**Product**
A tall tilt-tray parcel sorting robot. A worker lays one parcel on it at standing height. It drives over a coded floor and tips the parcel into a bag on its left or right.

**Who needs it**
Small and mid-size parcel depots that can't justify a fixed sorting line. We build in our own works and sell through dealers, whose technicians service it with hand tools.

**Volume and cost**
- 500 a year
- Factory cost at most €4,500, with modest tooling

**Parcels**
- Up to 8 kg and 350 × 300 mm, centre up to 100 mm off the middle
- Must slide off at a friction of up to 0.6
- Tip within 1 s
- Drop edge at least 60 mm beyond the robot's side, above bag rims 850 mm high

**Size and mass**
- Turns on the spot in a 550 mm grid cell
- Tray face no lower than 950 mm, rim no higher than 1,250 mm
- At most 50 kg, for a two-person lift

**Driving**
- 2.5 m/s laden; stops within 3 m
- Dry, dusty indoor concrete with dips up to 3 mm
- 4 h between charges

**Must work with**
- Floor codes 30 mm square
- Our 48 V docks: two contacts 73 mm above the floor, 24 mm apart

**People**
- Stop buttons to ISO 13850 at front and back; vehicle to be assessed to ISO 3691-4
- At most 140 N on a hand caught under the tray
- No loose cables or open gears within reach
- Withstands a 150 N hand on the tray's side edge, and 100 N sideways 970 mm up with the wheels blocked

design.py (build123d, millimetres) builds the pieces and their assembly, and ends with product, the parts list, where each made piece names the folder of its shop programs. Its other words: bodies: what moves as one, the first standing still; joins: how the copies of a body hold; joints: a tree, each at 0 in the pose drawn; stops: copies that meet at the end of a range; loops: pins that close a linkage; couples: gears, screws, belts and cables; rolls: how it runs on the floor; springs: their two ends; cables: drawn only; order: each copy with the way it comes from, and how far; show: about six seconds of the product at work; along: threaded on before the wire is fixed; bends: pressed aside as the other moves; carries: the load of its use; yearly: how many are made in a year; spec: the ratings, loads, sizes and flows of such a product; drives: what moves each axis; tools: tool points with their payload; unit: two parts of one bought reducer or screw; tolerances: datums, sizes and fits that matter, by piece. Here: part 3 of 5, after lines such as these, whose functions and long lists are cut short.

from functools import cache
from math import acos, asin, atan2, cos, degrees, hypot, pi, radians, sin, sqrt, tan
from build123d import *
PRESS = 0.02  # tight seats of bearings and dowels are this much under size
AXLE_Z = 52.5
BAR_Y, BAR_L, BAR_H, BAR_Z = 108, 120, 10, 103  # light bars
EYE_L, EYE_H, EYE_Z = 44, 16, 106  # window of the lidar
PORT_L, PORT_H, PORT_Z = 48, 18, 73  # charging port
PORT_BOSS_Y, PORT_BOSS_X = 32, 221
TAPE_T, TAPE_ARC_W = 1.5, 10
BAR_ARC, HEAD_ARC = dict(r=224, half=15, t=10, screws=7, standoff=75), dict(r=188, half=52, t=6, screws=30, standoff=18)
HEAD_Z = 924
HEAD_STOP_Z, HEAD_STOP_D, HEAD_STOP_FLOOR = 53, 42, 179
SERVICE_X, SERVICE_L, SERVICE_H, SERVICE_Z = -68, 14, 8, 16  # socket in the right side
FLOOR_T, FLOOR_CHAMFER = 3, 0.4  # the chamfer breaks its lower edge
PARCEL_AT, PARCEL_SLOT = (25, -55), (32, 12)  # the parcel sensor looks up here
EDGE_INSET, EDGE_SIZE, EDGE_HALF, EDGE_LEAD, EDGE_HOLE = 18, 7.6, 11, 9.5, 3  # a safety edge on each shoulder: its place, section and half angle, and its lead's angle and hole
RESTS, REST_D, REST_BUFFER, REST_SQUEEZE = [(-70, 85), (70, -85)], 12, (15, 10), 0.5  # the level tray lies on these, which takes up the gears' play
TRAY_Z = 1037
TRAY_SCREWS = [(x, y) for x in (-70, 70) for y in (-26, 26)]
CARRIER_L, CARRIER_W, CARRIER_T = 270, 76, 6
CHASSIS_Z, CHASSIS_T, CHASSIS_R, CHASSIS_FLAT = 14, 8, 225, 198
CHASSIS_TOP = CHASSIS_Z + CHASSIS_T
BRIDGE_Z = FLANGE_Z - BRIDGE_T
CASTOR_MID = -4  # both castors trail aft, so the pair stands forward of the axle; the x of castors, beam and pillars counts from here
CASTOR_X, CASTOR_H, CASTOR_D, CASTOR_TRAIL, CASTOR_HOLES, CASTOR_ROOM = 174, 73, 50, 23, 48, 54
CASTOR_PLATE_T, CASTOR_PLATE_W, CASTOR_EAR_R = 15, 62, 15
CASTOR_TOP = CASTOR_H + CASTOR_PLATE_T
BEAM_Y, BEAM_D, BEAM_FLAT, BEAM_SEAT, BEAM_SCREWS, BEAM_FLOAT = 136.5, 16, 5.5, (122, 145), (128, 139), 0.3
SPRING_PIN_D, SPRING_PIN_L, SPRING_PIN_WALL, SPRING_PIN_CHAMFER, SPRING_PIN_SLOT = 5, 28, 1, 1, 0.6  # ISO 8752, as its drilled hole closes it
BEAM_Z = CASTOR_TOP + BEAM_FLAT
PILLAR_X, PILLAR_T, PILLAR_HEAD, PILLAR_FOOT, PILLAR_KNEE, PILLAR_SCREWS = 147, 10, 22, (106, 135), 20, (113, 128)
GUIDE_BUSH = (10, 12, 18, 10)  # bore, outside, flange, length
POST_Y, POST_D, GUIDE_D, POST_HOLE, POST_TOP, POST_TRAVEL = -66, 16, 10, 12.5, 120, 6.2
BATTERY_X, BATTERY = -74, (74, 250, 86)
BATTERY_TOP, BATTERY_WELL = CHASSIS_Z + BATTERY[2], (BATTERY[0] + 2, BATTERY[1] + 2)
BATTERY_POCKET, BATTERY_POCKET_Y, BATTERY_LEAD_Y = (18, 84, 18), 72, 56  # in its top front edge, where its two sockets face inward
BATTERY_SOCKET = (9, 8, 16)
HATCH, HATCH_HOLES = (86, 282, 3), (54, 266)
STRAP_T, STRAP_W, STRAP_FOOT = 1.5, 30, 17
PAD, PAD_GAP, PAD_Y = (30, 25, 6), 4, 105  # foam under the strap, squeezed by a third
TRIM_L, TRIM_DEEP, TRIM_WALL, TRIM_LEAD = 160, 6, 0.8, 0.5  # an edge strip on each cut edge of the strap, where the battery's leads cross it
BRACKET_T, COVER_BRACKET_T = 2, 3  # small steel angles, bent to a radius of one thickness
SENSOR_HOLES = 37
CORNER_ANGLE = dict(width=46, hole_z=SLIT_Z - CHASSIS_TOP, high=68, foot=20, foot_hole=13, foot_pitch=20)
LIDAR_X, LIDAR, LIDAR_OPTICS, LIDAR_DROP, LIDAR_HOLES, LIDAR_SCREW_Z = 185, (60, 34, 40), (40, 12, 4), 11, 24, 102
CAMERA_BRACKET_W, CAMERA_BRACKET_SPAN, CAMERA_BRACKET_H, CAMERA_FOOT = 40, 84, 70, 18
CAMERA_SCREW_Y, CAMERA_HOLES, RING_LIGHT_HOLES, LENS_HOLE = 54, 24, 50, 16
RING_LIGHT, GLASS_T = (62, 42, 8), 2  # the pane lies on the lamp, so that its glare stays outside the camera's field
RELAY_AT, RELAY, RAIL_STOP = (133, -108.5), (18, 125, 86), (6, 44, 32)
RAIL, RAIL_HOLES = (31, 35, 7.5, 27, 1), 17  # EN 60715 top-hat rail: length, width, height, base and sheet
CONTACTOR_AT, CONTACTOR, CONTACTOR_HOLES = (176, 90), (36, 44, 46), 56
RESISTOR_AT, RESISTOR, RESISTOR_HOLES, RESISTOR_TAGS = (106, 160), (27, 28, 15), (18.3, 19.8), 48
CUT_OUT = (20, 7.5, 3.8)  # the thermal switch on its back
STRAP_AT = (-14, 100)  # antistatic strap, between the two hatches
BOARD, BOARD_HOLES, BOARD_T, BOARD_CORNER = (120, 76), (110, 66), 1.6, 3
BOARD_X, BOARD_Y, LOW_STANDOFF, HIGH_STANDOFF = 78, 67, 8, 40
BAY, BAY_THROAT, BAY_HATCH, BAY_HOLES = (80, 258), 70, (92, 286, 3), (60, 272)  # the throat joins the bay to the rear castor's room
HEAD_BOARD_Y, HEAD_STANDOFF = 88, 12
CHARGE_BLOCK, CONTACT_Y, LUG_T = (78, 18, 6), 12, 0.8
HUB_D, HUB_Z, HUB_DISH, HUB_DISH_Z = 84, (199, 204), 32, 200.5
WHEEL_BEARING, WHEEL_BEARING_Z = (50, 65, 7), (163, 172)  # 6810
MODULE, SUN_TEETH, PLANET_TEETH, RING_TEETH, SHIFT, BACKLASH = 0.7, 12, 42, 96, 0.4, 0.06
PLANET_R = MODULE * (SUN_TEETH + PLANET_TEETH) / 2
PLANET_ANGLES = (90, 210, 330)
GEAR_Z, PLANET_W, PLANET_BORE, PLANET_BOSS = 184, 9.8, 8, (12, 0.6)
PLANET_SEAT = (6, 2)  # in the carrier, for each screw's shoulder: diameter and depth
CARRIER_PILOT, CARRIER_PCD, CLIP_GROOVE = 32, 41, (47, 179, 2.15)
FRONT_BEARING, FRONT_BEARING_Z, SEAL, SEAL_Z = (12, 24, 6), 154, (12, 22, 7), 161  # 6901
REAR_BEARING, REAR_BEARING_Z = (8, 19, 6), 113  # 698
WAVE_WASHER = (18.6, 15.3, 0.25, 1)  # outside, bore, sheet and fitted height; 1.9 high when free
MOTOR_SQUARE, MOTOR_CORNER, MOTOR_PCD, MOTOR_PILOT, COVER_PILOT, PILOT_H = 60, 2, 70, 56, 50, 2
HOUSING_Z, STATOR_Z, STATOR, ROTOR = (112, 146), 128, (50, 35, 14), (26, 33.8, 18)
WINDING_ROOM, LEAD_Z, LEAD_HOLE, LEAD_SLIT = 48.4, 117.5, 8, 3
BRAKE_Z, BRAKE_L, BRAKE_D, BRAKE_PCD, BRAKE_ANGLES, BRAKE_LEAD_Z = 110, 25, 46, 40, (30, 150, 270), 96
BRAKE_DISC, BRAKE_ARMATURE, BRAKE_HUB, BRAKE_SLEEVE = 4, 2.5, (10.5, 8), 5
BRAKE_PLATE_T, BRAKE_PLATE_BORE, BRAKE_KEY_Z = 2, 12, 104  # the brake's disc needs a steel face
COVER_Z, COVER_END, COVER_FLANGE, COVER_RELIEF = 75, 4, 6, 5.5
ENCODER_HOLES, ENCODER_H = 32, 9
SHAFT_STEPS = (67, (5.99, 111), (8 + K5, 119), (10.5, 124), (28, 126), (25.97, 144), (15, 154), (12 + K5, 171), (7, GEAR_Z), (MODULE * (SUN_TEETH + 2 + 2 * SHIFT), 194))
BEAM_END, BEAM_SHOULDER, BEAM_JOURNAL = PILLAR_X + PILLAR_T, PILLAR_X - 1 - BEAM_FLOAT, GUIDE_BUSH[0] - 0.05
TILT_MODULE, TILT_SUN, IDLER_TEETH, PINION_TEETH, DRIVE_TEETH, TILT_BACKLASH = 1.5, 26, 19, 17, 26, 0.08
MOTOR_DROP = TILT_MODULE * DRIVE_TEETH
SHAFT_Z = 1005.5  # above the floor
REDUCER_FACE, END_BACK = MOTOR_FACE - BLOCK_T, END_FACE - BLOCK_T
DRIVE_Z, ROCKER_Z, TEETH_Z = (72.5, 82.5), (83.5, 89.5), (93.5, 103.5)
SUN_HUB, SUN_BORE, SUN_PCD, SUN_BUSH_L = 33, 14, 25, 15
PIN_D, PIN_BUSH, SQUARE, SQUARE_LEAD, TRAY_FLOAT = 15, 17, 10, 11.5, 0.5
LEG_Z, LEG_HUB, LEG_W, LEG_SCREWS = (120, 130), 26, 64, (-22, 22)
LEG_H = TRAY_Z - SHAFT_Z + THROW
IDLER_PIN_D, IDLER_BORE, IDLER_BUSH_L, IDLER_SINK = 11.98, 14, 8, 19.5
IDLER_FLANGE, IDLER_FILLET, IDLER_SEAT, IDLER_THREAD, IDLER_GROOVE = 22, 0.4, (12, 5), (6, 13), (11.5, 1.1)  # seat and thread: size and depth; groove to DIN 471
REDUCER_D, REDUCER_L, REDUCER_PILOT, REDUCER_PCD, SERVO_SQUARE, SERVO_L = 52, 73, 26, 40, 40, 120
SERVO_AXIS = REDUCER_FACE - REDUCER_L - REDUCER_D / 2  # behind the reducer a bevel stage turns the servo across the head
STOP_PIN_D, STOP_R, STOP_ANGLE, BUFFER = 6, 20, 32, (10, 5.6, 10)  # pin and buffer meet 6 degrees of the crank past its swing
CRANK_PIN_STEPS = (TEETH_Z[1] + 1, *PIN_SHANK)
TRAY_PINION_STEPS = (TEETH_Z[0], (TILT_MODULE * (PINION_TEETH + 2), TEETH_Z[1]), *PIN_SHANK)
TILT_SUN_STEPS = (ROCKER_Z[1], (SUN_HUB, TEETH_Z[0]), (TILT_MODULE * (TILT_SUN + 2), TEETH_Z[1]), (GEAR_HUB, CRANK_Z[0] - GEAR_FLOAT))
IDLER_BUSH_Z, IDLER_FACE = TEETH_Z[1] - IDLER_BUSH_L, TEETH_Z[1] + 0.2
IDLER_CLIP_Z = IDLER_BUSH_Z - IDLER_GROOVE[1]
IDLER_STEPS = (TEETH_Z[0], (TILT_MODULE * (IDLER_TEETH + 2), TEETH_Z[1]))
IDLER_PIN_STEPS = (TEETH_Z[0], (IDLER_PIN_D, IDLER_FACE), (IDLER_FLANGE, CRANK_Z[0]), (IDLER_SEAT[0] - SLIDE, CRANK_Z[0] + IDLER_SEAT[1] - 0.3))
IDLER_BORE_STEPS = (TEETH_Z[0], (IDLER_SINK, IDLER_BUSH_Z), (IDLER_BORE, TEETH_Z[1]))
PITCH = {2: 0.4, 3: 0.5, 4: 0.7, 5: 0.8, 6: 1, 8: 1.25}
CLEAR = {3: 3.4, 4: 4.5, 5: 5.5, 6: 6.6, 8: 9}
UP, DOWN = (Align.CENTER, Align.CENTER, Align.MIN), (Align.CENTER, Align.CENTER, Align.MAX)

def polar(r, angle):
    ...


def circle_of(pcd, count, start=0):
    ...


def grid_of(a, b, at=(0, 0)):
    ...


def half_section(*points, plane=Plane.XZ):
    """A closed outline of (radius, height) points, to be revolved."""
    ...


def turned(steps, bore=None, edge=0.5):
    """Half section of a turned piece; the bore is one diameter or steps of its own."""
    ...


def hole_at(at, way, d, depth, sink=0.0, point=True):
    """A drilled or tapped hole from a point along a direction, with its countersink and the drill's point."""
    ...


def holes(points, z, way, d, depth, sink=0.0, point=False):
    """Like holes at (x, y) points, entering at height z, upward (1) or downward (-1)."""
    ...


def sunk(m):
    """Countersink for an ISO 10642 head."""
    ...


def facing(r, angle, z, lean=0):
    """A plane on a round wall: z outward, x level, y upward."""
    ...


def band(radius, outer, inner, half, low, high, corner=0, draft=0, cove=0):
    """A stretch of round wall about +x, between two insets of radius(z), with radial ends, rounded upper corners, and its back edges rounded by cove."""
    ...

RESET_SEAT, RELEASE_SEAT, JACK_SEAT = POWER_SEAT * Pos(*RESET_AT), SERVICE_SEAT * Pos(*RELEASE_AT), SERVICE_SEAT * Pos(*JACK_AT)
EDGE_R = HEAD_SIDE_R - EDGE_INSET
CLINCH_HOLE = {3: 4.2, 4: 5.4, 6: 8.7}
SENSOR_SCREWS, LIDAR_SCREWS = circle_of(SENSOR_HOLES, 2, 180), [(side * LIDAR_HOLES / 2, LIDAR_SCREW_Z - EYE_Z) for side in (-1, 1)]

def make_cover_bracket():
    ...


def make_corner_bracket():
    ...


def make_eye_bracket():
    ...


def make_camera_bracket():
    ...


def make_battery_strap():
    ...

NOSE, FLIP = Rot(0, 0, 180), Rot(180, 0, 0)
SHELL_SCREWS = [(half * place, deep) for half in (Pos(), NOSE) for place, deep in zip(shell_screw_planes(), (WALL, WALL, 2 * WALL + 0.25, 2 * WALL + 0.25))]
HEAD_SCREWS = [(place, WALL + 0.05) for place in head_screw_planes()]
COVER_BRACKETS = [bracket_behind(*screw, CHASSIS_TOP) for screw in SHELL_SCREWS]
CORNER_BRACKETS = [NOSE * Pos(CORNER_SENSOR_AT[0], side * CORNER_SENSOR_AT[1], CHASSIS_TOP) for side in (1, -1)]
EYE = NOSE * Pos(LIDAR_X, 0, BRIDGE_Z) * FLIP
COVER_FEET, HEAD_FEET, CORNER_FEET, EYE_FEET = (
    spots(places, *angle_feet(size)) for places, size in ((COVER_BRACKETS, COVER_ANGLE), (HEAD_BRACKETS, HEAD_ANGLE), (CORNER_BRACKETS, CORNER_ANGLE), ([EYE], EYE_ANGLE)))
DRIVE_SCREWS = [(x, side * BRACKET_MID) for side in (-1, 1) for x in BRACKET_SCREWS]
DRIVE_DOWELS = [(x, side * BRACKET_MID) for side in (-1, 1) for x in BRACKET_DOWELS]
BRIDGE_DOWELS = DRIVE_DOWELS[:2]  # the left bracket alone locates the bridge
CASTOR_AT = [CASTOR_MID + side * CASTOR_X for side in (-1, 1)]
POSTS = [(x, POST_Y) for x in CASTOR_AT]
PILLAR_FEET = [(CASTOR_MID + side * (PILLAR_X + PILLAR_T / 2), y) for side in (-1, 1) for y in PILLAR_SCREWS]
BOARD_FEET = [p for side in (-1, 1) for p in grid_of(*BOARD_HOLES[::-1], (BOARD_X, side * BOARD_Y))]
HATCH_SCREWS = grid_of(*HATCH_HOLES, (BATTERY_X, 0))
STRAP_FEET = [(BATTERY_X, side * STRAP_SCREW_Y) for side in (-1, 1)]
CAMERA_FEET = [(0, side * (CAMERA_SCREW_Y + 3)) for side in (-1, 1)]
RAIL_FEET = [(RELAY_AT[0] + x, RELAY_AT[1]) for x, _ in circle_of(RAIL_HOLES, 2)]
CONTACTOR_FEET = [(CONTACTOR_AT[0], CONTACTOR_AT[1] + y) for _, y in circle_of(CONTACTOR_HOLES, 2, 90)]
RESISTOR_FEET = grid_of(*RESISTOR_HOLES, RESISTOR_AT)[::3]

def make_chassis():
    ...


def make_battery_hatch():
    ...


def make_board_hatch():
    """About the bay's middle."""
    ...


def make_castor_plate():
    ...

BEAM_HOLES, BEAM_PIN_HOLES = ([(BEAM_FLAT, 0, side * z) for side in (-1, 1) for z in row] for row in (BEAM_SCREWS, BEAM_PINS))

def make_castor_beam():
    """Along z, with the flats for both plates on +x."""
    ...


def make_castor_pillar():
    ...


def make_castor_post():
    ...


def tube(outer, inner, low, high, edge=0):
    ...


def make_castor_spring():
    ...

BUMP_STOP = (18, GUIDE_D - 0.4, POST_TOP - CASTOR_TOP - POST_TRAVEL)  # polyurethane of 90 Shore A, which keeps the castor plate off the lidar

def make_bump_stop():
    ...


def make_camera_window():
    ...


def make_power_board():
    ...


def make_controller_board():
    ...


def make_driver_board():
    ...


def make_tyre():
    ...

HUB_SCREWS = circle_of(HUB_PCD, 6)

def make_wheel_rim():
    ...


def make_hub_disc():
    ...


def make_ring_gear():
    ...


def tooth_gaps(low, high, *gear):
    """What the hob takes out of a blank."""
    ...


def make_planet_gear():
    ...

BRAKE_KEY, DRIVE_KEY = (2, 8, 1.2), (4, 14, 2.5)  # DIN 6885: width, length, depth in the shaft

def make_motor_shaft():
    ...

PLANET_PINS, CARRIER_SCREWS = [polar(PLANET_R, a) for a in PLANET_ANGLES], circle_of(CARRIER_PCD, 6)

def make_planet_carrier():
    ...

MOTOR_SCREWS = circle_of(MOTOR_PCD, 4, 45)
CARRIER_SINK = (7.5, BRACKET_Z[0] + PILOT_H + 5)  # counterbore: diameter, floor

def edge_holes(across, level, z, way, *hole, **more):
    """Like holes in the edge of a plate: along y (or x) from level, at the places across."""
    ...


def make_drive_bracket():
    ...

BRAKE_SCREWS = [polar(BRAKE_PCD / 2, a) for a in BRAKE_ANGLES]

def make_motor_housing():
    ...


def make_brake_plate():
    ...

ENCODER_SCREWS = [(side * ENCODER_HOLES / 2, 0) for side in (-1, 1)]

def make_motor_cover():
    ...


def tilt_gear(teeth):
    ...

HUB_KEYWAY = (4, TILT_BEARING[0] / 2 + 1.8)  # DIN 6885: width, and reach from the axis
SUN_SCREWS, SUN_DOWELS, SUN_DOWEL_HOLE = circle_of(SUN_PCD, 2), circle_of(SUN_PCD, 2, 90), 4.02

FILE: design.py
def make_tilt_sun():
    """Its teeth are timed from its dowels, and those of the tray's pinion from its square, which sets the tray level."""
    top, thick = TEETH_Z[1], TEETH_Z[1] - ROCKER_Z[1]
    with BuildPart() as gear:
        revolve(turned(TILT_SUN_STEPS, SUN_BORE, 0.3), Axis.Z)
        add(tooth_gaps(*TEETH_Z, *tilt_gear(TILT_SUN)), mode=Mode.SUBTRACT)
        add(holes(SUN_SCREWS, top, -1, CLEAR[3], thick, sunk(3)) + holes(SUN_DOWELS, top, -1, SUN_DOWEL_HOLE, thick), mode=Mode.SUBTRACT)
    return gear.part


def make_idler_gear():
    with BuildPart() as gear:
        revolve(turned(IDLER_STEPS, IDLER_BORE_STEPS, 0.3), Axis.Z)
        add(tooth_gaps(*TEETH_Z, *tilt_gear(IDLER_TEETH)), mode=Mode.SUBTRACT)
    return gear.part


def make_idler_pin():
    with BuildPart() as pin:
        revolve(turned(IDLER_PIN_STEPS, edge=0.3), Axis.Z)
        fillet(pin.edges().filter_by_position(Axis.Z, IDLER_FACE - 0.01, IDLER_FACE + 0.01).filter_by(GeomType.CIRCLE).sort_by(SortBy.RADIUS)[0], IDLER_FILLET)
        add(tube(IDLER_BORE, IDLER_GROOVE[0], IDLER_CLIP_Z, IDLER_BUSH_Z), mode=Mode.SUBTRACT)
        add(holes([(0, 0)], IDLER_PIN_STEPS[-1][1], -1, *IDLER_THREAD, point="tapped"), mode=Mode.SUBTRACT)
    return pin.part


def make_tilt_buffer():
    return tube(*BUFFER[:2], 0, BUFFER[2])


PIN_THREAD, PIN_SQUARE = (5, 12), SQUARE - 0.04


def squared_pin(steps):
    """A crank pin whose end is a square for the leg."""
    with BuildPart() as pin:
        revolve(turned(steps, edge=0.3), Axis.Z)
        with BuildSketch(Plane.XY.offset(LEG_Z[0])):
            Circle(PIN_D)
            Rectangle(PIN_SQUARE, PIN_SQUARE, mode=Mode.SUBTRACT)
        extrude(amount=LEG_Z[1] - LEG_Z[0], mode=Mode.SUBTRACT)
        add(holes([(0, 0)], steps[-1][1], -1, *PIN_THREAD, point="tapped"), mode=Mode.SUBTRACT)
    return pin.part


def make_crank_pin():
    return squared_pin(CRANK_PIN_STEPS)


def make_tray_pinion():
    with BuildPart() as pinion:
        add(squared_pin(TRAY_PINION_STEPS))
        add(tooth_gaps(*TEETH_Z, *tilt_gear(PINION_TEETH)), mode=Mode.SUBTRACT)
    return pinion.part

def leg_outline():
    with BuildSketch() as outline:
        shoulder = (10 - LEG_H, LEG_W / 2)
        touch = polar(LEG_HUB / 2, degrees(atan2(shoulder[1], shoulder[0]) - acos(LEG_HUB / 2 / hypot(*shoulder))))
        side = [touch, shoulder, (-LEG_H, LEG_W / 2)]
        Polygon(*side, *[(x, -y) for x, y in side[::-1]], align=None)
        Circle(LEG_HUB / 2)
    return outline.sketch


LEG_T, LEG_THREAD = LEG_Z[1] - LEG_Z[0], 12


def make_tray_leg():
    """Its faces are closed, so nothing can be carried into the cover's slot."""
    with BuildPart() as leg:
        with BuildSketch():
            add(leg_outline())
            Rectangle(SQUARE, SQUARE, mode=Mode.SUBTRACT)
        extrude(amount=LEG_T)
        add(holes([(0, 0)], 0, 1, SQUARE - 1, 2, SQUARE_LEAD), mode=Mode.SUBTRACT)
        add(edge_holes(LEG_SCREWS, -LEG_H, LEG_T / 2, (1, 0, 0), 5, LEG_THREAD, point="tapped"), mode=Mode.SUBTRACT)
    return leg.part


LEG_TOPS = [(side * sum(LEG_Z) / 2, y) for side in (-1, 1) for y in LEG_SCREWS]


def make_tray_carrier():
    with BuildPart() as plate:
        with BuildSketch():
            RectangleRounded(CARRIER_L, CARRIER_W, 7)
        extrude(amount=CARRIER_T)
        add(holes(LEG_TOPS, CARRIER_T, -1, CLEAR[5], CARRIER_T, sunk(5)) + holes(TRAY_SCREWS, 0, 1, 4, CARRIER_T), mode=Mode.SUBTRACT)
    return plate.part


# ================================================================ bought parts
@cache
def make_screw(standard, m, length):
    """ISO 4762 cap, ISO 7380 button, ISO 10642 countersunk, ISO 7045 pan head or tapping screw."""
    r = m / 2
    cap, button = {3: 5.5, 4: 7, 5: 8.5, 6: 10, 8: 13}.get(m, 5.5) / 2, {3: 5.7, 4: 7.6, 5: 9.5, 6: 10.5}.get(m, 5.7) / 2
    head = {
        "ISO4762": [(r, 0), (cap, 0), (cap, 0.9 * m), (0.9 * cap, m)],
        "ISO7380": [(r, 0), (button, 0), (button, 0.08 * m), (0.88 * button, 0.24 * m), (0.68 * button, 0.42 * m), (0.42 * button, 0.55 * m)],
        "ISO10642": [(r, -0.62 * m), (1.12 * m, 0)],
    }.get(standard, [(r, 0), (2.78, 0), (2.78, 1.1), (1.7, 2.4)])
    top = head[-1][1]
    with BuildPart() as screw:
        tip = [(0.3, -length), (r, 2.3 - length)] if standard == "TAPPING" else [(0.78 * r, -length), (r, 0.12 * m - length)]
        revolve(half_section((0, -length), *tip, *head, (0, top)), Axis.Z)
        with BuildSketch(Plane.XY.offset(top)):
            RegularPolygon(0.31 * m, 6, major_radius=False)
        extrude(amount=-0.42 * m, mode=Mode.SUBTRACT)
    return screw.part


def make_nut(m, flats, high):
    with BuildPart() as nut:
        with BuildSketch():
            RegularPolygon(flats / 2, 6, major_radius=False)
            Circle(m / 2, mode=Mode.SUBTRACT)
        extrude(amount=high)
    return nut.part


def make_dowel(d, length):
    with BuildPart() as pin:
        revolve(turned((0, (d, length)), edge=0.1 * d), Axis.Z)
    return pin.part


def stack(steps, bore=None, edge=0):
    """A plain round part."""
    with BuildPart() as part:
        revolve(turned(steps, bore, edge), Axis.Z)
    return part.part


def make_pull_dowel(m):
    """Its thread, at z = 0, takes a puller."""
    with BuildPart() as pin:
        add(make_dowel(5, 16))
        add(holes([(0, 0)], 0, 1, m - PITCH[m], 6), mode=Mode.SUBTRACT)
    return pin.part


def diamond(dowel, d, high):
    """The end of a dowel at z = 0, ground under size and relieved to two lands across x, so that it takes 0.1 of error in the pitch along x."""
    land, across = 0.24 * d, d - 0.03
    with BuildSketch() as head:
        side = [(land / 2, -across / 2), (0.42 * d, 0), (land / 2, across / 2)]
        Polygon(*side, *[(-x, -y) for x, y in side], align=None)
        Circle(across / 2, mode=Mode.INTERSECT)
    with BuildPart() as pin:
        add(dowel)
        with BuildSketch():
            Circle(d)
            add(head.sketch, mode=Mode.SUBTRACT)
        extrude(amount=high, mode=Mode.SUBTRACT)
    return pin.part


def make_spring_pin():
    with BuildPart() as pin:
        with Locations((0, 0, -SPRING_PIN_L / 2)):
            Cylinder(SPRING_PIN_D / 2, SPRING_PIN_L)
            chamfer(pin.edges().filter_by(GeomType.CIRCLE), SPRING_PIN_CHAMFER, 0.5 * SPRING_PIN_WALL)
            Cylinder(SPRING_PIN_D / 2 - SPRING_PIN_WALL, SPRING_PIN_L, mode=Mode.SUBTRACT)
        with Locations((0, -SPRING_PIN_D / 2, -SPRING_PIN_L / 2)):
            Box(SPRING_PIN_SLOT, SPRING_PIN_D, SPRING_PIN_L, mode=Mode.SUBTRACT)
    return pin.part


def make_rest_buffer():
    return stack((-10, (4, 0), REST_BUFFER), edge=0.5)


def make_wave_washer():
    outside, bore, t, high = WAVE_WASHER
    rims = [Edge.make_spline([(*polar(d / 2, a), (high - t) / 2 * (1 + cos(radians(3 * a)))) for a in range(0, 360, 10)], periodic=True) for d in (bore, outside)]
    with BuildPart() as washer:
        extrude(Face.make_surface_from_curves(*rims), amount=t, dir=(0, 0, 1))
    return washer.part


def make_clinch_nut(m):
    return stack((-0.9, (CLINCH_HOLE[m], 0), {3: (6.3, 1.5), 4: (7.9, 2), 6: (11, 4)}[m]), m)


def make_standoff(length):
    """Male-female, M3."""
    with BuildPart() as spacer:
        with BuildSketch():
            RegularPolygon(2.75, 6, major_radius=False)
        extrude(amount=length)
        Cylinder(1.5, 6, align=DOWN)
        add(holes([(0, 0)], length, -1, 3, 7), mode=Mode.SUBTRACT)
    return spacer.part


def make_inner_ring(size):
    bore, outside, width = size
    return tube(bore + 0.32 * (outside - bore), bore, 0, width, 0.3)


def make_outer_ring(size):
    bore, outside, width = size
    return tube(outside, bore + 0.32 * (outside - bore) + 0.6, 0, width, 0.3)


def make_flanged_bush(bore, outside, flange, length, wrapped=False):
    """Its flange, 1 thick, seats at z = 0."""
    r, end = outside / 2, 1 - length
    with BuildPart() as bush:
        revolve(half_section((bore / 2, end), (r - 0.3, end), (r, end + 0.7), (r, 0), (flange / 2, 0), (flange / 2, 1), (bore / 2 + 0.3, 1), (bore / 2, 0.7)), Axis.Z)
        if wrapped:  # the strip's joint
            Box(0.24, flange, 2 * length, align=(Align.CENTER, Align.MAX, Align.CENTER), mode=Mode.SUBTRACT)
    return bush.part


def make_shoulder_screw(d, m, thread, head, high):
    """ISO 7379, with a shoulder 12 long."""
    with BuildPart() as screw:
        revolve(turned((-thread, (m, -2.5), (0.77 * m, 0), (d, 12), (head, 12 + high)), edge=0.2), Axis.Z)
        with BuildSketch(Plane.XY.offset(12 + high)):
            RegularPolygon(d / 4, 6, major_radius=False)
        extrude(amount=-2.4, mode=Mode.SUBTRACT)
    return screw.part


def make_circlip(groove, wide, lug, thick):
    """DIN 471, sprung into its groove."""
    with BuildPart() as clip:
        with BuildSketch():
            with Locations((0, 0.2 * wide)):
                Circle(groove / 2 + 0.8 * wide)
            with Locations((0, -groove / 2)):
                Rectangle(3 * lug, 1.6 * lug)
            Circle(groove / 2 + lug, mode=Mode.INTERSECT)
            Circle(groove / 2, mode=Mode.SUBTRACT)
            Rectangle(lug, groove, align=(Align.CENTER, Align.MAX), mode=Mode.SUBTRACT)
        extrude(amount=thick)
    return clip.part


def make_key(width, length):
    with BuildPart() as key:
        with BuildSketch():
            SlotOverall(length, width)
        extrude(amount=width)
    return key.part


def make_shaft_seal():
    r, outside, w = SEAL[0] / 2, SEAL[1] / 2 + 0.1, SEAL[2]
    with BuildPart() as seal:
        revolve(half_section((outside - 0.4, 0), (outside, 0.7), (outside, w - 0.7), (outside - 0.4, w), (outside - 1.3, w), (outside - 1.3, 2), (r + 2.2, 2), (r + 2.4, w - 0.4), (r + 1.5, w - 0.4), (r, 5), (r + 1.5, 2), (r + 1.5, 0)), Axis.Z)
    return seal.part


def make_stator():
    outside, inside, high = STATOR
    with BuildPart() as stator:
        revolve(turned((0, (outside, high)), inside, 0), Axis.Z)
        with Locations((0, 0, high / 2)), PolarLocations(inside / 2, 18):
            Box(2.4, 1.2, high, mode=Mode.SUBTRACT)
    return stator.part


def make_windings():
    """End windings; the rear ring carries the leads."""
    outside, inside, high = STATOR
    with BuildPart() as windings:
        add([tube(outside - 3.2, inside + 2.6, low, top, 1.2) for low, top in ((-6, 0), (high, high + 4))])
    return windings.part


def make_rotor():
    bore, outside, high = ROTOR
    with BuildPart() as rotor:
        revolve(turned((0, (outside, high)), bore, 0.2), Axis.Z)
        with Locations((0, 0, high / 2)), PolarLocations(outside / 2, 20):
            Box(4.2, 0.5, high, mode=Mode.SUBTRACT)
    return rotor.part


BRAKE_HOLES, BRAKE_COIL_Z = [(x, -y) for x, y in BRAKE_SCREWS], BRAKE_DISC + BRAKE_ARMATURE + 0.1


def make_brake_body():
    """Coil and sleeves; it bolts on at z = 0."""
    with BuildPart() as body:
        with Locations((0, 0, BRAKE_COIL_Z)):
            Cylinder(BRAKE_D / 2, BRAKE_L - BRAKE_COIL_Z, align=UP)
        chamfer(body.edges().group_by(Axis.Z)[-1], 0.46)
        with Locations(*BRAKE_HOLES):
            Cylinder(BRAKE_SLEEVE / 2, BRAKE_COIL_Z + 1, align=UP)
        add(holes([(0, 0)], BRAKE_L, -1, 28.8, 0.8) + holes([(0, 0)], 0, 1, BRAKE_HUB[0] + 1, BRAKE_L) + holes(BRAKE_HOLES, 0, 1, 3.2, BRAKE_L), mode=Mode.SUBTRACT)
        with Locations((0, -BRAKE_D / 2, 12.1)):  # the leads come out here
            Box(3.6, 6, 2.3, mode=Mode.SUBTRACT)
    return body.part


def make_brake_armature():
    with BuildPart() as plate:
        add(tube(BRAKE_D - 1, BRAKE_HUB[0] + 1, BRAKE_DISC, BRAKE_DISC + BRAKE_ARMATURE))
        add(holes(BRAKE_HOLES, 0, 1, BRAKE_SLEEVE + 0.4, BRAKE_L), mode=Mode.SUBTRACT)
    return plate.part


def make_brake_disc():
    with BuildPart() as disc:
        revolve(turned((0, (BRAKE_PCD - BRAKE_SLEEVE - 2, BRAKE_DISC), BRAKE_HUB), 6, 0), Axis.Z)
        Box(BRAKE_KEY[0], 4, BRAKE_HUB[1], align=(Align.CENTER, Align.MIN, Align.MIN), mode=Mode.SUBTRACT)
    return disc.part


def make_encoder_body():
    with BuildPart() as body:
        Cylinder(12.5, ENCODER_H, align=DOWN)
        with Locations((0, 10, 0)):
            Box(16, 16, ENCODER_H, align=DOWN)
        with BuildSketch():
            SlotCenterToCenter(ENCODER_HOLES, 8)
        extrude(amount=-2)
        add(holes(ENCODER_SCREWS, 0, -1, 3.2, 2) + holes([(0, 0)], 0, -1, 7, ENCODER_H) + holes([(0, 0)], -1, -1, 20.4, ENCODER_H - 2), mode=Mode.SUBTRACT)
    return body.part


def make_encoder_wheel():
    return stack((1.2 - ENCODER_H, (10, -4), (20, -1.2)), SHAFT_STEPS[1][0] - PRESS)


def make_castor_top():
    with BuildPart() as top:
        with BuildSketch():
            RectangleRounded(60, 60, 5)
            with Locations(*grid_of(CASTOR_HOLES, CASTOR_HOLES)):
                Circle(3.1, mode=Mode.SUBTRACT)
        extrude(amount=-2)
        revolve(half_section((0, -14), (3.6, -14), (5.8, -12.2), (4, -12.2), (4, -5.6), (18.4, -5.6), (14.4, -2), (0, -2)), Axis.Z)  # king pin and upper race
        Cylinder(4.8, 2, mode=Mode.SUBTRACT)
    return top.part


CASTOR_AXLE = Location((-CASTOR_TRAIL, 0, CASTOR_D / 2 - CASTOR_H), (90, 0, 0))


def make_castor_fork():
    with BuildPart() as fork:
        with BuildSketch(Plane.YZ):
            with Locations((0, -80)):
                RectangleRounded(29, 140, 5)
                RectangleRounded(25, 136, 3, mode=Mode.SUBTRACT)
        extrude(amount=CASTOR_D, both=True)
        with BuildSketch(Plane.XZ):
            x, _, z = CASTOR_AXLE.position
            Polygon((20, -10), (-20, -10), (x - 7.7, z + 1.2), (x + 5.2, z - 5.8), (20, -18), align=None)
            with Locations((x, z)):
                Circle(7.8)
        extrude(amount=20, both=True, mode=Mode.INTERSECT)
        revolve(half_section((0, -10), (20, -10), (18.4, -6), (0, -6)), Axis.Z)  # lower race
        Cylinder(4.1, 26, align=DOWN, mode=Mode.SUBTRACT)
        with Locations(CASTOR_AXLE):
            Cylinder(3, 38.6)
        for side in (-1, 1):  # the axle's head and nut
            with BuildSketch(Plane((x, side * 14.5, z), (1, 0, 0), (0, side, 0))):
                RegularPolygon(4.8, 6, major_radius=False)
            extrude(amount=3.9)
    return fork.part


def make_castor_wheel():
    with BuildPart() as wheel:
        with Locations(CASTOR_AXLE):
            Cylinder(CASTOR_D / 2, 20)
        fillet(wheel.edges().filter_by(GeomType.CIRCLE), 3.2)
        with Locations(*[CASTOR_AXLE * Pos(0, 0, side * 10) for side in (-1, 1)]):
            Cylinder(19, 1.2, mode=Mode.SUBTRACT)
            Cylinder(16.5, 12, mode=Mode.SUBTRACT)
        with Locations(CASTOR_AXLE):
            Cylinder(7.4, 24.6)
            Cylinder(3.1, 30, mode=Mode.SUBTRACT)
    return wheel.part


def make_stop_body():
    with BuildPart() as body:
        revolve(turned((-28, (15.4, -9.5), (16, 0), (20, 5)), edge=0.5), Axis.Z)
        add(holes([(0, 0)], 5, -1, 13.3, 6), mode=Mode.SUBTRACT)
        with Locations(*[(x, y, -28) for x, y in grid_of(7, 7)]):
            Box(2.8, 0.5, 6, align=DOWN)
    return body.part


def make_stop_head():
    with BuildPart() as head:
        revolve(turned((3, (13.1, 13), (30, 27)), edge=0), Axis.Z)
        fillet(head.edges().group_by(Axis.Z)[-1], 7)
    return head.part


def make_power_body():
    with BuildPart() as body:
        revolve(turned((-30, (17, -16), (19, 0), (22, 2)), edge=0.6), Axis.Z)
        add(holes([(0, 0)], 2, -1, 14.7, 5), mode=Mode.SUBTRACT)
        with Locations(*[(x, y, -30) for x, y in grid_of(7, 7)]):
            Box(2.8, 0.5, 6, align=DOWN)
    return body.part


def make_button_body():
    with BuildPart() as body:
        revolve(turned((-16, (10.5, -10), (12, 0), (14, 1.5)), edge=0.4), Axis.Z)
        add(holes([(0, 0)], 1.5, -1, 9.2, 4), mode=Mode.SUBTRACT)
        with Locations(*[(x, y, -16) for x, y in grid_of(4, 5)]):
            Box(2, 0.5, 4, align=DOWN)
    return body.part


def make_service_jack():
    """For a 5.5 x 2.1 barrel plug."""
    with BuildPart() as jack:
        revolve(turned((-14, (7, -8), (8, 0), (10, 2)), edge=0.3), Axis.Z)
        add(tube(5.7, 2, -8, 2), mode=Mode.SUBTRACT)
        with Locations((0, -2, -14), (0, 2, -14)):
            Box(2, 0.5, 6, align=DOWN)
    return jack.part


def make_safety_edge():
    """A hollow rubber bead round a contact strip, about the centre of its shoulder's curve."""
    with BuildPart() as edge:
        with BuildSketch(Plane.XZ.rotated((0, 0, -EDGE_HALF))) as section:
            with Locations((EDGE_R, 0)):
                Rectangle(EDGE_SIZE, EDGE_SIZE, align=(Align.CENTER, Align.MIN))
            fillet(section.vertices().group_by(Axis.Y)[-1], 3)
        revolve(axis=Axis.Z, revolution_arc=2 * EDGE_HALF)
    return edge.part


def make_range_sensor():
    with BuildPart() as sensor:
        with BuildSketch():
            RectangleRounded(SENSOR_HOLES + 8, 13, 3)
            with Locations(*SENSOR_SCREWS):
                Circle(1.6, mode=Mode.SUBTRACT)
        extrude(amount=2)
        Box(29, 13, 12, align=UP)
        with Locations((-9, 0, 0), (9, 0, 0)):
            Cylinder(4, 14, align=UP)
    return sensor.part


def make_lidar():
    """It bolts on at z = 0, with its optics on the z axis."""
    with BuildPart() as lidar:
        with BuildSketch():
            with Locations((0, LIDAR[1] / 2 - LIDAR_DROP)):
                RectangleRounded(*LIDAR[:2], 3)
        extrude(amount=LIDAR[2])
        with BuildSketch(Plane.XY.offset(LIDAR[2])):
            SlotOverall(*LIDAR_OPTICS[:2])
        extrude(amount=LIDAR_OPTICS[2])
        add(holes(LIDAR_SCREWS, 0, 1, 4, 7), mode=Mode.SUBTRACT)
    return lidar.part


def make_camera():
    with BuildPart() as camera:
        with BuildSketch():
            RectangleRounded(32, 32, 3)
        extrude(amount=16)
        Cylinder(7, 9, align=DOWN)  # M12 x 0.5 lens
        add(holes(grid_of(CAMERA_HOLES, CAMERA_HOLES), 0, 1, 3, 6), mode=Mode.SUBTRACT)
    return camera.part


def make_ring_light():
    outside, bore, high = RING_LIGHT
    with BuildPart() as light:
        revolve(turned((-high, (outside, 0)), bore, 0.5), Axis.Z)
        add(holes(circle_of(RING_LIGHT_HOLES, 2, 90), 0, -1, 3.2, high), mode=Mode.SUBTRACT)
    return light.part


# On the end walls of its pockets: the thermistor's socket and the XT60
BATTERY_SOCKETS = [((BATTERY_POCKET[0] - BATTERY[0]) / 2, side * (BATTERY_POCKET_Y + BATTERY_POCKET[1] / 2 - BATTERY_SOCKET[1] / 2), BATTERY[2] - BATTERY_POCKET[2] / 2) for side in (-1, 1)]


def make_battery():
    with BuildPart() as pack:
        Box(*BATTERY, align=UP)
        fillet(pack.edges(), 3)
        with Locations(*[(-BATTERY[0] / 2, side * BATTERY_POCKET_Y, BATTERY[2]) for side in (-1, 1)]):
            Box(*BATTERY_POCKET, align=(Align.MIN, Align.CENTER, Align.MAX), mode=Mode.SUBTRACT)
        with Locations(*BATTERY_SOCKETS):
            Box(*BATTERY_SOCKET)
    return pack.part


CLAMP_BASE, CLAMP_GAP, CLAMP_W = 1.5, 3.6, 36


def make_edge_strip():
    """A U section along y, on an edge that lies at x = 0 and faces +x."""
    with BuildPart() as strip:
        with BuildSketch(Plane.XZ) as section:
            with Locations((TRIM_WALL, 0)):
                Rectangle(TRIM_DEEP, STRAP_T + 2 * TRIM_WALL, align=(Align.MAX, Align.CENTER))
            Rectangle(TRIM_DEEP, STRAP_T, align=(Align.MAX, Align.CENTER), mode=Mode.SUBTRACT)
            fillet(section.vertices().group_by(Axis.X)[-1], TRIM_WALL)
            chamfer(section.vertices().group_by(Axis.X)[0].sort_by(Axis.Y)[1:3], TRIM_LEAD)
        extrude(amount=TRIM_L / 2, both=True)
    return strip.part


def make_cable_clamp():
    """It sticks on at z = 0, and cables run through it along x."""
    with BuildPart() as clamp:
        Box(16, CLAMP_W + 3, CLAMP_GAP + 2 * CLAMP_BASE, align=UP)
        with Locations((0, 0, CLAMP_BASE)):
            Box(16, CLAMP_W, CLAMP_GAP, align=UP, mode=Mode.SUBTRACT)
    return clamp.part


def make_relay_rail():
    length, wide, high, base, t = RAIL
    with BuildPart() as rail:
        with BuildSketch(Plane.YZ):
            side = [(base / 2, 0), (base / 2, high - t), (wide / 2, high - t), (wide / 2, high), (base / 2 - t, high), (base / 2 - t, t)]
            Polygon(*side, *[(-y, z) for y, z in side[::-1]], align=None)
        extrude(amount=length / 2, both=True)
        add(holes(circle_of(RAIL_HOLES, 2), 0, 1, CLEAR[4], t), mode=Mode.SUBTRACT)
    return rail.part


RAIL_FOOT = 4  # what sits on the rail reaches down to here


def on_rail(size):
    """A case whose foot hooks under both edges of the rail."""
    _, wide, high, base, t = RAIL
    with BuildPart() as case:
        with Locations((0, 0, RAIL_FOOT)):
            Box(*size, align=UP)
        with Locations((0, 0, high)):
            Box(size[0], wide + 0.1, t + 0.05, align=DOWN, mode=Mode.SUBTRACT)
            Box(size[0], base + 4, high, align=DOWN, mode=Mode.SUBTRACT)
    return case.part


def make_safety_relay():
    return on_rail(RELAY)


def make_rail_stop():
    return on_rail(RAIL_STOP)


def make_contactor():
    with BuildPart() as contactor:
        with BuildSketch():
            RectangleRounded(*CONTACTOR[:2], 4)
        extrude(amount=CONTACTOR[2])
        with BuildSketch():
            SlotCenterToCenter(CONTACTOR_HOLES, 10, rotation=90)
            with Locations(*circle_of(CONTACTOR_HOLES, 2, 90)):
                Circle(CLEAR[4] / 2, mode=Mode.SUBTRACT)
        extrude(amount=BRACKET_T)
    return contactor.part


def make_brake_resistor():
    length, wide, high = RESISTOR
    with BuildPart() as resistor:
        Box(length, wide, BRACKET_T, align=UP)
        Box(length, wide / 2, high, align=UP)
        with Locations(Location((0, 0, high / 2), (0, 90, 0))):
            Cylinder(1.25, RESISTOR_TAGS + 3)
        add(holes(grid_of(*RESISTOR_HOLES)[::3], 0, 1, 3.2, BRACKET_T), mode=Mode.SUBTRACT)
    return resistor.part


def make_antistatic_strap():
    with BuildPart() as strap:
        with BuildSketch(Plane.XZ):
            Polygon((-9, 0), (-9, -2), (9, -2), (32, 0.3 - CHASSIS_Z), (42, 0.3 - CHASSIS_Z), (42, 2.3 - CHASSIS_Z), (32.5, 2.3 - CHASSIS_Z), (9.5, 0), align=None)
        extrude(amount=8, both=True)
        Cylinder(CLEAR[4] / 2, 6, mode=Mode.SUBTRACT)
    return strap.part


LUG_L = 17
LUG_Z = -CHARGE_BLOCK[2] - 3.2  # between two nuts, so that no plastic lies in the clamp


def make_ring_lug():
    with BuildPart() as lug:
        with BuildSketch():
            Circle(4)
            Rectangle(4, 8, align=(Align.CENTER, Align.MIN))
            Circle(2.15, mode=Mode.SUBTRACT)
        extrude(amount=LUG_T)
        with Locations(Location((0, 7, 2.2), (-90, 0, 0))):
            Cylinder(2.2, LUG_L - 7, align=UP)
            Cylinder(1.55, LUG_L - 7, align=UP, mode=Mode.SUBTRACT)
    return lug.part


def led_tape(arc, z, width):
    return band(lambda _, inset: arc["r"] + TAPE_T - inset, 0, TAPE_T, arc["half"], z - width / 2, z + width / 2)


STRIP_TAPE_Z = HEAD_ARC["standoff"] + HEAD_ARC["t"] / 2


def make_bar_tape():
    return led_tape(BAR_ARC, BAR_Z, 8)


def make_head_tape():
    return led_tape(HEAD_ARC, STRIP_TAPE_Z, 5)


ANTENNA_AT, ANTENNA = (140, -24), (16, 32, 1)  # under the deck, clear of the steel


def make_antenna():
    with BuildPart() as antenna:
        Box(*ANTENNA, align=DOWN)
    return antenna.part


SERVICE_Y = (156, 174)


def make_service_socket():
    with BuildPart() as socket:
        with BuildSketch(Plane.XZ.offset(-SERVICE_Y[1])):
            with Locations((SERVICE_X, SERVICE_Z)):
                SlotOverall(SERVICE_L - 0.1, SERVICE_H - 0.1)
        extrude(amount=SERVICE_Y[1] - SERVICE_Y[0])
        with BuildSketch(Plane.XZ.offset(-SERVICE_Y[1])):
            with Locations((SERVICE_X, SERVICE_Z)):
                SlotOverall(8.4, 2.6)  # USB-C
        extrude(amount=6, mode=Mode.SUBTRACT)
    return socket.part


BEVEL_FACE, SERVO_FACE = REDUCER_FACE - REDUCER_L, REDUCER_D / 2
SERVO_SEAT = Plane(origin=(0, 0, SERVO_AXIS), x_dir=(1, 0, 0), z_dir=(0, -1, 0)).location  # z runs from the reducer's axis along the servo


def make_tilt_reducer():
    with BuildPart() as case:
        revolve(turned((BEVEL_FACE, (REDUCER_D, REDUCER_FACE), (REDUCER_PILOT - 0.03, REDUCER_FACE + 2))), Axis.Z)
        with Locations((0, 0, SERVO_AXIS)):
            Box(REDUCER_D, REDUCER_D, REDUCER_D)
        revolve(turned((SERVO_AXIS - 10.2, (8.1, BEVEL_FACE + 30), (36.4, BEVEL_FACE + 50), (15.1, REDUCER_FACE + 2)), edge=0), Axis.Z, mode=Mode.SUBTRACT)
        add([SERVO_SEAT * hole_at((0, 0, 0), (0, 0, 1), 8.1, SERVO_FACE, point=False), *holes(circle_of(REDUCER_PCD, 4, 45), REDUCER_FACE, -1, 4, 8)], mode=Mode.SUBTRACT)
    return case.part


def make_tilt_servo():
    with BuildPart() as case:
        with BuildSketch(Plane.XY.offset(SERVO_FACE)):
            RectangleRounded(SERVO_SQUARE, SERVO_SQUARE, 6)
        extrude(amount=SERVO_L)
        revolve(turned((SERVO_FACE, (8.1, SERVO_FACE + 8), (21, SERVO_FACE + 50), (8.1, SERVO_FACE + SERVO_L - 4)), edge=0), Axis.Z, mode=Mode.SUBTRACT)
    return case.part


def make_tilt_rotor():
    return stack((4.5, (8, SERVO_FACE + 8.2), (20, SERVO_FACE + 49.8), (8, SERVO_FACE + SERVO_L - 4.2)))


def make_tilt_output():
    with BuildPart() as shaft:
        revolve(turned((SERVO_AXIS - 10, (8, BEVEL_FACE + 30.2), (36, BEVEL_FACE + 49.8), (15, DRIVE_Z[0]), (12, DRIVE_Z[1])), edge=0), Axis.Z)
        with BuildSketch(facing(4, 0, sum(DRIVE_Z) / 2)):
            SlotOverall(9.6, HUB_KEYWAY[0] - 0.02, rotation=90)
        extrude(amount=3.5)
    return shaft.part


SWITCH_L = CRANK_PIN_STEPS[0] - 1 - END_BACK  # set 1 from the crank pin


def make_level_switch():
    with BuildPart() as switch:
        Cylinder(4, SWITCH_L, align=UP)
        Cylinder(4, 9, align=DOWN)
        with BuildSketch():
            RegularPolygon(6.5, 6, major_radius=False)
        extrude(amount=-4)
    return switch.part


# ================================================================ where things stand
HEAD, TRAY = Pos(0, 0, HEAD_Z), Pos(0, 0, TRAY_Z)
RIGHT = Plane(origin=(0, 0, AXLE_Z), x_dir=(-1, 0, 0), z_dir=(0, 1, 0)).location
DRIVES = [NOSE * RIGHT, RIGHT]  # left, right
GEAR_SIDE = Plane(origin=(0, 0, SHAFT_Z), x_dir=(0, 0, -1), z_dir=(1, 0, 0)).location
END_SIDE = NOSE * GEAR_SIDE
TILT_SIDES = [GEAR_SIDE, END_SIDE]
BEARING_SEATS = [GEAR_SIDE * Pos(0, 0, REDUCER_FACE), END_SIDE * Pos(0, 0, END_BACK)]
GEARMOTOR = GEAR_SIDE * Pos(MOTOR_DROP, 0, 0)
OUTPUT = GEARMOTOR * Rot(0, 0, 180 / DRIVE_TEETH)
CASTORS = [Pos(x, 0, CASTOR_H) for x in CASTOR_AT]
BEAM = Plane(origin=(CASTOR_MID, BEAM_Y, BEAM_Z), x_dir=(0, 0, -1), z_dir=(1, 0, 0)).location
PILLARS = [Plane.YZ.offset(CASTOR_MID + x).location * Pos(BEAM_Y, BEAM_Z) for x in (-BEAM_END, PILLAR_X)]
LIDAR_SEAT = NOSE * facing(LIDAR_X, 0, EYE_Z).location
SENSOR_SEATS = [place * facing(0, 0, CORNER_ANGLE["hole_z"]).location for place in CORNER_BRACKETS] + [HEAD * Pos(*PARCEL_AT, HEAD_STANDOFF)]
STOP_SEATS = [HEAD * turn * facing(HEAD_STOP_FLOOR, 0, HEAD_STOP_Z).location for turn in (Pos(), NOSE)]  # tail, nose
BAR_SEATS = [NOSE * Pos(0, 0, BAR_Z) * turn for turn in (Pos(), FLIP)]
BUTTON_SEATS = {"reset": RESET_SEAT, "release": RELEASE_SEAT}
CHARGE_SEAT = facing(PORT_BOSS_X, 0, PORT_Z).location
CLAMPS = [Pos(-60, -38, BRIDGE_Z) * FLIP, HEAD * Pos(-105, -106, FLOOR_T), *[HEAD * Pos(x, 120, FLOOR_T) for x in (-84, 84)]]  # under the bridge, beside the nose's crank, and on the link between the stop buttons
CAMERA_Z = CHASSIS_TOP + CAMERA_BRACKET_H
GLASS_Z = CAMERA_Z - BRACKET_T - RING_LIGHT[2] - GLASS_T
HIGH_BOARD_Z = BRIDGE_Z - LOW_STANDOFF  # the back of each board
LOW_BOARD_Z = HIGH_BOARD_Z - BOARD_T - HIGH_STANDOFF
POWER_BOARD, CONTROLLER_BOARD = (Pos(BOARD_X, side * BOARD_Y, LOW_BOARD_Z) * Rot(0, 0, -side * 90) * FLIP for side in (1, -1))
DRIVER_BOARDS = [Pos(BOARD_X, side * BOARD_Y, HIGH_BOARD_Z) * Rot(0, 0, -90) * FLIP for side in (-1, 1)] + [HEAD * Pos(0, HEAD_BOARD_Y, HEAD_STANDOFF) * Rot(0, 0, 180)]
BAR_ARC_Z = CHASSIS_TOP + BAR_ARC["standoff"]

# Screws by their use: standard, size, length. All that go into metal carry a dry threadlocking patch.
SCREWS = {
    "Hub screw": ("ISO10642", 3, 30), "Grease plug": ("ISO7380", 5, 5), "Carrier screw": ("ISO4762", 4, 16), "Motor screw": ("ISO4762", 4, 50),
    "Brake screw": ("ISO4762", 3, 35), "Bridge screw": ("ISO10642", 6, 25), "Beam screw": ("ISO4762", 6, 25), "Resistor screw": ("ISO7380", 3, 8),
    "Post screw": ("ISO10642", 8, 20), "Post cap screw": ("ISO7380", 6, 12), "Castor screw": ("ISO7380", 6, 12),
    "Battery screw": ("ISO4762", 5, 8), "Hatch screw": ("ISO10642", 4, 10), "Light screw": ("ISO7045", 3, 16), "Reducer screw": ("ISO10642", 4, 16), "Sun screw": ("ISO10642", 3, 20),
    "Panel screw": ("ISO7380", 4, 12), "Block screw": ("TAPPING", 2.9, 13), "Foot screw": ("ISO10642", 8, 20), "Head screw": ("ISO7380", 6, 16), "Head bracket screw": ("ISO7380", 3, 5),
    "Cover screw": ("ISO10642", 3, 10), "Tray carrier screw": ("ISO10642", 5, 16), "Tray screw": ("ISO10642", 4, 20),
    "Idler screw": ("ISO10642", IDLER_THREAD[0], 16), "Bar screw": ("ISO7380", 3, 16), "Strip screw": ("ISO7380", 3, 12),
    **dict.fromkeys(("Encoder screw", "Sensor screw", "Camera screw"), ("ISO7045", 3, 6)),
    **dict.fromkeys(("Guard screw", "Board screw"), ("ISO7380", 3, 6)),
    **dict.fromkeys(("Bracket screw", "Rail screw", "Eye screw", "Side screw"), ("ISO7380", 4, 8)),
    **dict.fromkeys(("Tilt block screw", "Rest screw", "Leg screw"), ("ISO7380", 5, 12)),
    **dict.fromkeys(("Drive screw", "Pillar screw", "Neck screw"), ("ISO10642", 6, 20)),
}


def screw(use):
    return make_screw(*SCREWS[use])


def at(points, z, part, frames=(Pos(),), turn=Pos()):
    """Copies of a part at (x, y) points and one height, in each of the frames."""
    return [frame * Pos(x, y, z) * turn * part for frame in frames for x, y in points]


def on(frames, part, z=0, turn=Pos()):
    return at([(0, 0)], z, part, frames, turn)


if __name__ == "__main__":
    assembly = Compound(children=[
        Pos(0, 0, CHASSIS_Z) * make_chassis(),  # Chassis-1
        *on(DRIVES, make_drive_bracket()),  # Drive bracket
        *at(DRIVE_DOWELS[::2], CHASSIS_Z, make_pull_dowel(3)),  # Drive dowel
        *at(BRIDGE_DOWELS[:1], BRIDGE_Z + 8, make_pull_dowel(3), turn=FLIP),  # Drive dowel
        *at(DRIVE_DOWELS[1::2], CHASSIS_Z, diamond(make_pull_dowel(2), 5, 8)),  # Drive diamond
        *at(BRIDGE_DOWELS[1:], BRIDGE_Z + 8, diamond(make_pull_dowel(2), 5, 8), turn=FLIP),  # Drive diamond
        *at(DRIVE_SCREWS, CHASSIS_Z, screw("Drive screw"), turn=FLIP),  # Drive screw
        *on(DRIVES, make_planet_carrier()),  # Planet carrier
        *at(CARRIER_SCREWS, CARRIER_SINK[1], screw("Carrier screw"), DRIVES, FLIP),  # Carrier screw
        *on(DRIVES, make_shaft_seal(), SEAL_Z),  # Shaft seal
        *on(DRIVES, make_outer_ring(FRONT_BEARING), FRONT_BEARING_Z),  # Front bearing outer
        *on(DRIVES, make_inner_ring(FRONT_BEARING), FRONT_BEARING_Z),  # Front bearing inner
        *on(DRIVES, make_outer_ring(REAR_BEARING), REAR_BEARING_Z),  # Rear bearing outer
        *on(DRIVES, make_inner_ring(REAR_BEARING), REAR_BEARING_Z),  # Rear bearing inner
        *on(DRIVES, make_wave_washer(), REAR_BEARING_Z - WAVE_WASHER[3]),  # Wave washer
        *on(DRIVES, make_motor_shaft()),  # Motor shaft
        *on(DRIVES, make_rotor(), SHAFT_STEPS[4][1]),  # Motor rotor
        *on(DRIVES, make_stator(), STATOR_Z),  # Motor stator
        *on(DRIVES, make_windings(), STATOR_Z),  # Motor windings
        *on(DRIVES, make_motor_housing()),  # Motor housing
        *at([(3 - BRAKE_KEY[2], 0)], BRAKE_KEY_Z, make_key(*BRAKE_KEY[:2]), DRIVES, Rot(0, 90, 0)),  # Brake key

        *on(DRIVES, make_brake_plate(), BRAKE_Z - BRAKE_PLATE_T),  # Brake plate
        *on(DRIVES, make_brake_body(), BRAKE_Z - BRAKE_PLATE_T, FLIP),  # Brake body
        *on(DRIVES, make_brake_armature(), BRAKE_Z - BRAKE_PLATE_T, FLIP),  # Brake armature
        *on(DRIVES, make_brake_disc(), BRAKE_Z - BRAKE_PLATE_T, FLIP * Rot(0, 0, -90)),  # Brake disc
        *at(BRAKE_SCREWS, BRAKE_Z - BRAKE_PLATE_T - BRAKE_L, screw("Brake screw"), DRIVES, FLIP),  # Brake screw
        *on(DRIVES, make_motor_cover()),  # Motor cover
        *at(MOTOR_SCREWS, HOUSING_Z[0] - COVER_FLANGE, screw("Motor screw"), DRIVES, FLIP),  # Motor screw
        *on([drive * Pos(0, MOTOR_SQUARE / 2, z) for drive in DRIVES for z in (LEAD_Z, BRAKE_LEAD_Z)], stack((-4.5, (LEAD_HOLE + 0.08, 0), (10, 1.5)), 5.1), turn=Rot(-90, 0, 0)),  # Lead grommet
        *on(DRIVES, make_encoder_body(), COVER_Z),  # Encoder body
        *on(DRIVES, make_encoder_wheel(), COVER_Z),  # Encoder wheel
        *at(ENCODER_SCREWS, COVER_Z - 2, screw("Encoder screw"), DRIVES, FLIP),  # Encoder screw
        *on(DRIVES, make_wheel_rim()),  # Wheel rim
        *on(DRIVES, make_tyre()),  # Tyre
        *on([drive * Pos(0, 0, z) for drive in DRIVES for z in WHEEL_BEARING_Z], make_outer_ring(WHEEL_BEARING)),  # Wheel bearing outer
        *on([drive * Pos(0, 0, z) for drive in DRIVES for z in WHEEL_BEARING_Z], make_inner_ring(WHEEL_BEARING)),  # Wheel bearing inner
        *on(DRIVES, make_circlip(CLIP_GROOVE[0], 5.1, 6.9, 2), CLIP_GROOVE[1]),  # Wheel circlip
        *on([drive * Rot(0, 0, a) * Pos(PLANET_R, 0, 0) for drive in DRIVES for a in PLANET_ANGLES], make_planet_gear(), GEAR_Z + 0.1, Rot(0, 0, 180 / PLANET_TEETH)),  # Planet gear
        *at(PLANET_PINS, GEAR_Z + 0.1, tube(PLANET_BORE, 6.05, 0, 8, 0.2), DRIVES),  # Planet bush
        *at(PLANET_PINS, GEAR_Z - PLANET_SEAT[1], make_shoulder_screw(6, 5, 9.5, 10, 4.5), DRIVES),  # Planet screw
        *on(DRIVES, make_ring_gear(), GEAR_Z, Rot(0, 0, -180 / RING_TEETH)),  # Ring gear
        *on(DRIVES, make_hub_disc()),  # Hub disc
        *at(HUB_SCREWS, HUB_Z[1], screw("Hub screw"), DRIVES),  # Hub screw
        *on(DRIVES, screw("Grease plug"), HUB_DISH_Z),  # Grease plug
        *at(POSTS, 0, make_castor_post()),  # Castor post
        *at(POSTS, CHASSIS_Z, screw("Post screw"), turn=FLIP),  # Post screw
        *on(PILLARS, make_castor_pillar()),  # Castor pillar
        *at(PILLAR_FEET, CHASSIS_Z, screw("Pillar screw"), turn=FLIP),  # Pillar screw
        *on([PILLARS[0] * Pos(0, 0, PILLAR_T), PILLARS[1] * FLIP], make_flanged_bush(*GUIDE_BUSH)),  # Guide bush
        BEAM * make_castor_beam(),  # Castor beam-1
        *on([CASTORS[0] * Pos(0, 0, CASTOR_PLATE_T) * Rot(0, 180, 0), CASTORS[1]], make_castor_plate()),  # Castor plate
        *at([(CASTOR_MID + z, BEAM_Y) for _, _, z in BEAM_PIN_HOLES], CASTOR_H + SPRING_PIN_L, make_spring_pin()),  # Beam pin
        *at([(CASTOR_MID + z, BEAM_Y) for _, _, z in BEAM_HOLES], CASTOR_H, screw("Beam screw"), turn=FLIP),  # Beam screw
        *on(CASTORS, make_castor_top()),  # Castor top
        *on(CASTORS, make_castor_fork(), turn=NOSE),  # Castor fork
        *on(CASTORS, make_castor_wheel(), turn=NOSE),  # Castor wheel
        *at(grid_of(CASTOR_HOLES, CASTOR_HOLES), -2, screw("Castor screw"), CASTORS, FLIP),  # Castor screw
        *at(POSTS, CASTOR_TOP, make_castor_spring()),  # Castor spring
        *at(POSTS, POST_TOP - BUMP_STOP[2], make_bump_stop()),  # Bump stop
        *at(POSTS, POST_TOP, tube(30, 6.4, 0, 1.5)),  # Post washer
        *at(POSTS, POST_TOP + 1.5, screw("Post cap screw")),  # Post cap screw
        *on(COVER_BRACKETS, make_cover_bracket()),  # Cover bracket
        *on(CORNER_BRACKETS, make_corner_bracket()),  # Corner bracket
        EYE * make_eye_bracket(),  # Eye bracket-1
        LIDAR_SEAT * make_lidar(),  # Obstacle lidar-1
        *at(LIDAR_SCREWS, -COVER_BRACKET_T, screw("Eye screw"), [LIDAR_SEAT], FLIP),  # Eye screw
        *at(EYE_FEET, BRIDGE_Z - COVER_BRACKET_T, screw("Eye screw"), turn=FLIP),  # Eye screw
        Pos(0, 0, CHASSIS_TOP) * Rot(0, 0, 90) * make_camera_bracket(),  # Camera bracket-1
        Pos(*RELAY_AT, CHASSIS_TOP) * make_relay_rail(),  # Relay rail-1
        *at(RAIL_FEET, CHASSIS_TOP + RAIL[4], screw("Rail screw")),  # Rail screw
        Pos(*RELAY_AT, CHASSIS_TOP) * make_safety_relay(),  # Safety relay-1
        *at(circle_of(RELAY[0] + RAIL_STOP[0], 2), CHASSIS_TOP, make_rail_stop(), [Pos(*RELAY_AT)]),  # Rail stop
        Pos(*CONTACTOR_AT, CHASSIS_TOP) * make_contactor(),  # Motor contactor-1
        Pos(*RESISTOR_AT, CHASSIS_TOP) * make_brake_resistor(),  # Brake resistor-1
        Pos(*RESISTOR_AT, CHASSIS_TOP + RESISTOR[2]) * Box(*CUT_OUT, align=UP),  # Thermal switch-1
        *at(RESISTOR_FEET, CHASSIS_TOP + BRACKET_T, screw("Resistor screw")),  # Resistor screw
        Pos(*STRAP_AT, CHASSIS_Z) * make_antistatic_strap(),  # Antistatic strap-1
        *at(COVER_FEET, CHASSIS_TOP + COVER_BRACKET_T, screw("Bracket screw")),  # Bracket screw
        *at(CORNER_FEET + CAMERA_FEET + CONTACTOR_FEET, CHASSIS_TOP + BRACKET_T, screw("Bracket screw")),  # Bracket screw
        *at([STRAP_AT], CHASSIS_Z - 2, screw("Bracket screw"), turn=FLIP),  # Bracket screw
        *on([place * Pos(0, 0, -deep) for place, deep in SHELL_SCREWS], make_clinch_nut(4), -COVER_BRACKET_T, FLIP),  # Bracket nut
        *on([HEAD * place * Pos(0, 0, -deep) for place, deep in HEAD_SCREWS], make_clinch_nut(4), -BRACKET_T, FLIP),  # Bracket nut
        *at(SENSOR_SCREWS, -BRACKET_T, make_clinch_nut(3), SENSOR_SEATS[:2], FLIP),  # Sensor nut
        *at(circle_of(RING_LIGHT_HOLES, 2, 90), CAMERA_Z, make_clinch_nut(3)),  # Sensor nut
        *on(SENSOR_SEATS, make_range_sensor()),  # Range sensor
        *at(SENSOR_SCREWS, 2, screw("Sensor screw"), SENSOR_SEATS),  # Sensor screw
        Pos(0, 0, GLASS_Z) * make_camera_window(),  # Camera window-1
        Pos(0, 0, CAMERA_Z) * make_camera(),  # Floor camera-1
        *at(grid_of(CAMERA_HOLES, CAMERA_HOLES), CAMERA_Z - BRACKET_T, screw("Camera screw"), turn=FLIP),  # Camera screw
        Pos(0, 0, CAMERA_Z - BRACKET_T) * make_ring_light(),  # Ring light-1
        *at(circle_of(RING_LIGHT_HOLES, 2, 90), GLASS_Z, screw("Light screw"), turn=FLIP),  # Light screw
        Pos(BATTERY_X, 0, CHASSIS_TOP) * Rot(0, 0, 90) * make_battery_strap(),  # Battery strap-1
        *at(STRAP_FEET, CHASSIS_TOP + STRAP_T, screw("Battery screw")),  # Battery screw
        *at([(BATTERY_X, -PAD_Y), (BATTERY_X, PAD_Y)], BATTERY_TOP + PAD_GAP, Box(*PAD, align=DOWN)),  # Battery pad
        *at([(STRAP_W / 2, 0)], BATTERY_TOP + PAD_GAP + STRAP_T / 2, make_edge_strip(), [Pos(BATTERY_X, 0, 0) * turn for turn in (NOSE, Pos())]),  # Edge strip
        Pos(BATTERY_X, 0, CHASSIS_Z) * make_battery(),  # Battery-1
        Pos(BATTERY_X, 0, CHASSIS_Z - HATCH[2]) * make_battery_hatch(),  # Battery hatch-1
        *at(HATCH_SCREWS, CHASSIS_Z - HATCH[2], screw("Hatch screw"), turn=FLIP),  # Hatch screw
        *on(CLAMPS, make_cable_clamp()),  # Cable clamp
        *at(BOARD_FEET, BRIDGE_Z, make_standoff(LOW_STANDOFF), turn=FLIP),  # Low standoff
        POWER_BOARD * make_power_board(),  # Power board-1
        CONTROLLER_BOARD * make_controller_board(),  # Controller board-1
        *at(BOARD_FEET, HIGH_BOARD_Z - BOARD_T, make_standoff(HIGH_STANDOFF), turn=FLIP),  # High standoff
        *on(DRIVER_BOARDS, make_driver_board()),  # Driver board
        *at(grid_of(*BOARD_HOLES), BOARD_T, screw("Board screw"), [CONTROLLER_BOARD, POWER_BOARD, DRIVER_BOARDS[2]]),  # Board screw
        Pos(BOARD_X, 0, CHASSIS_Z - BAY_HATCH[2]) * make_board_hatch(),  # Board hatch-1
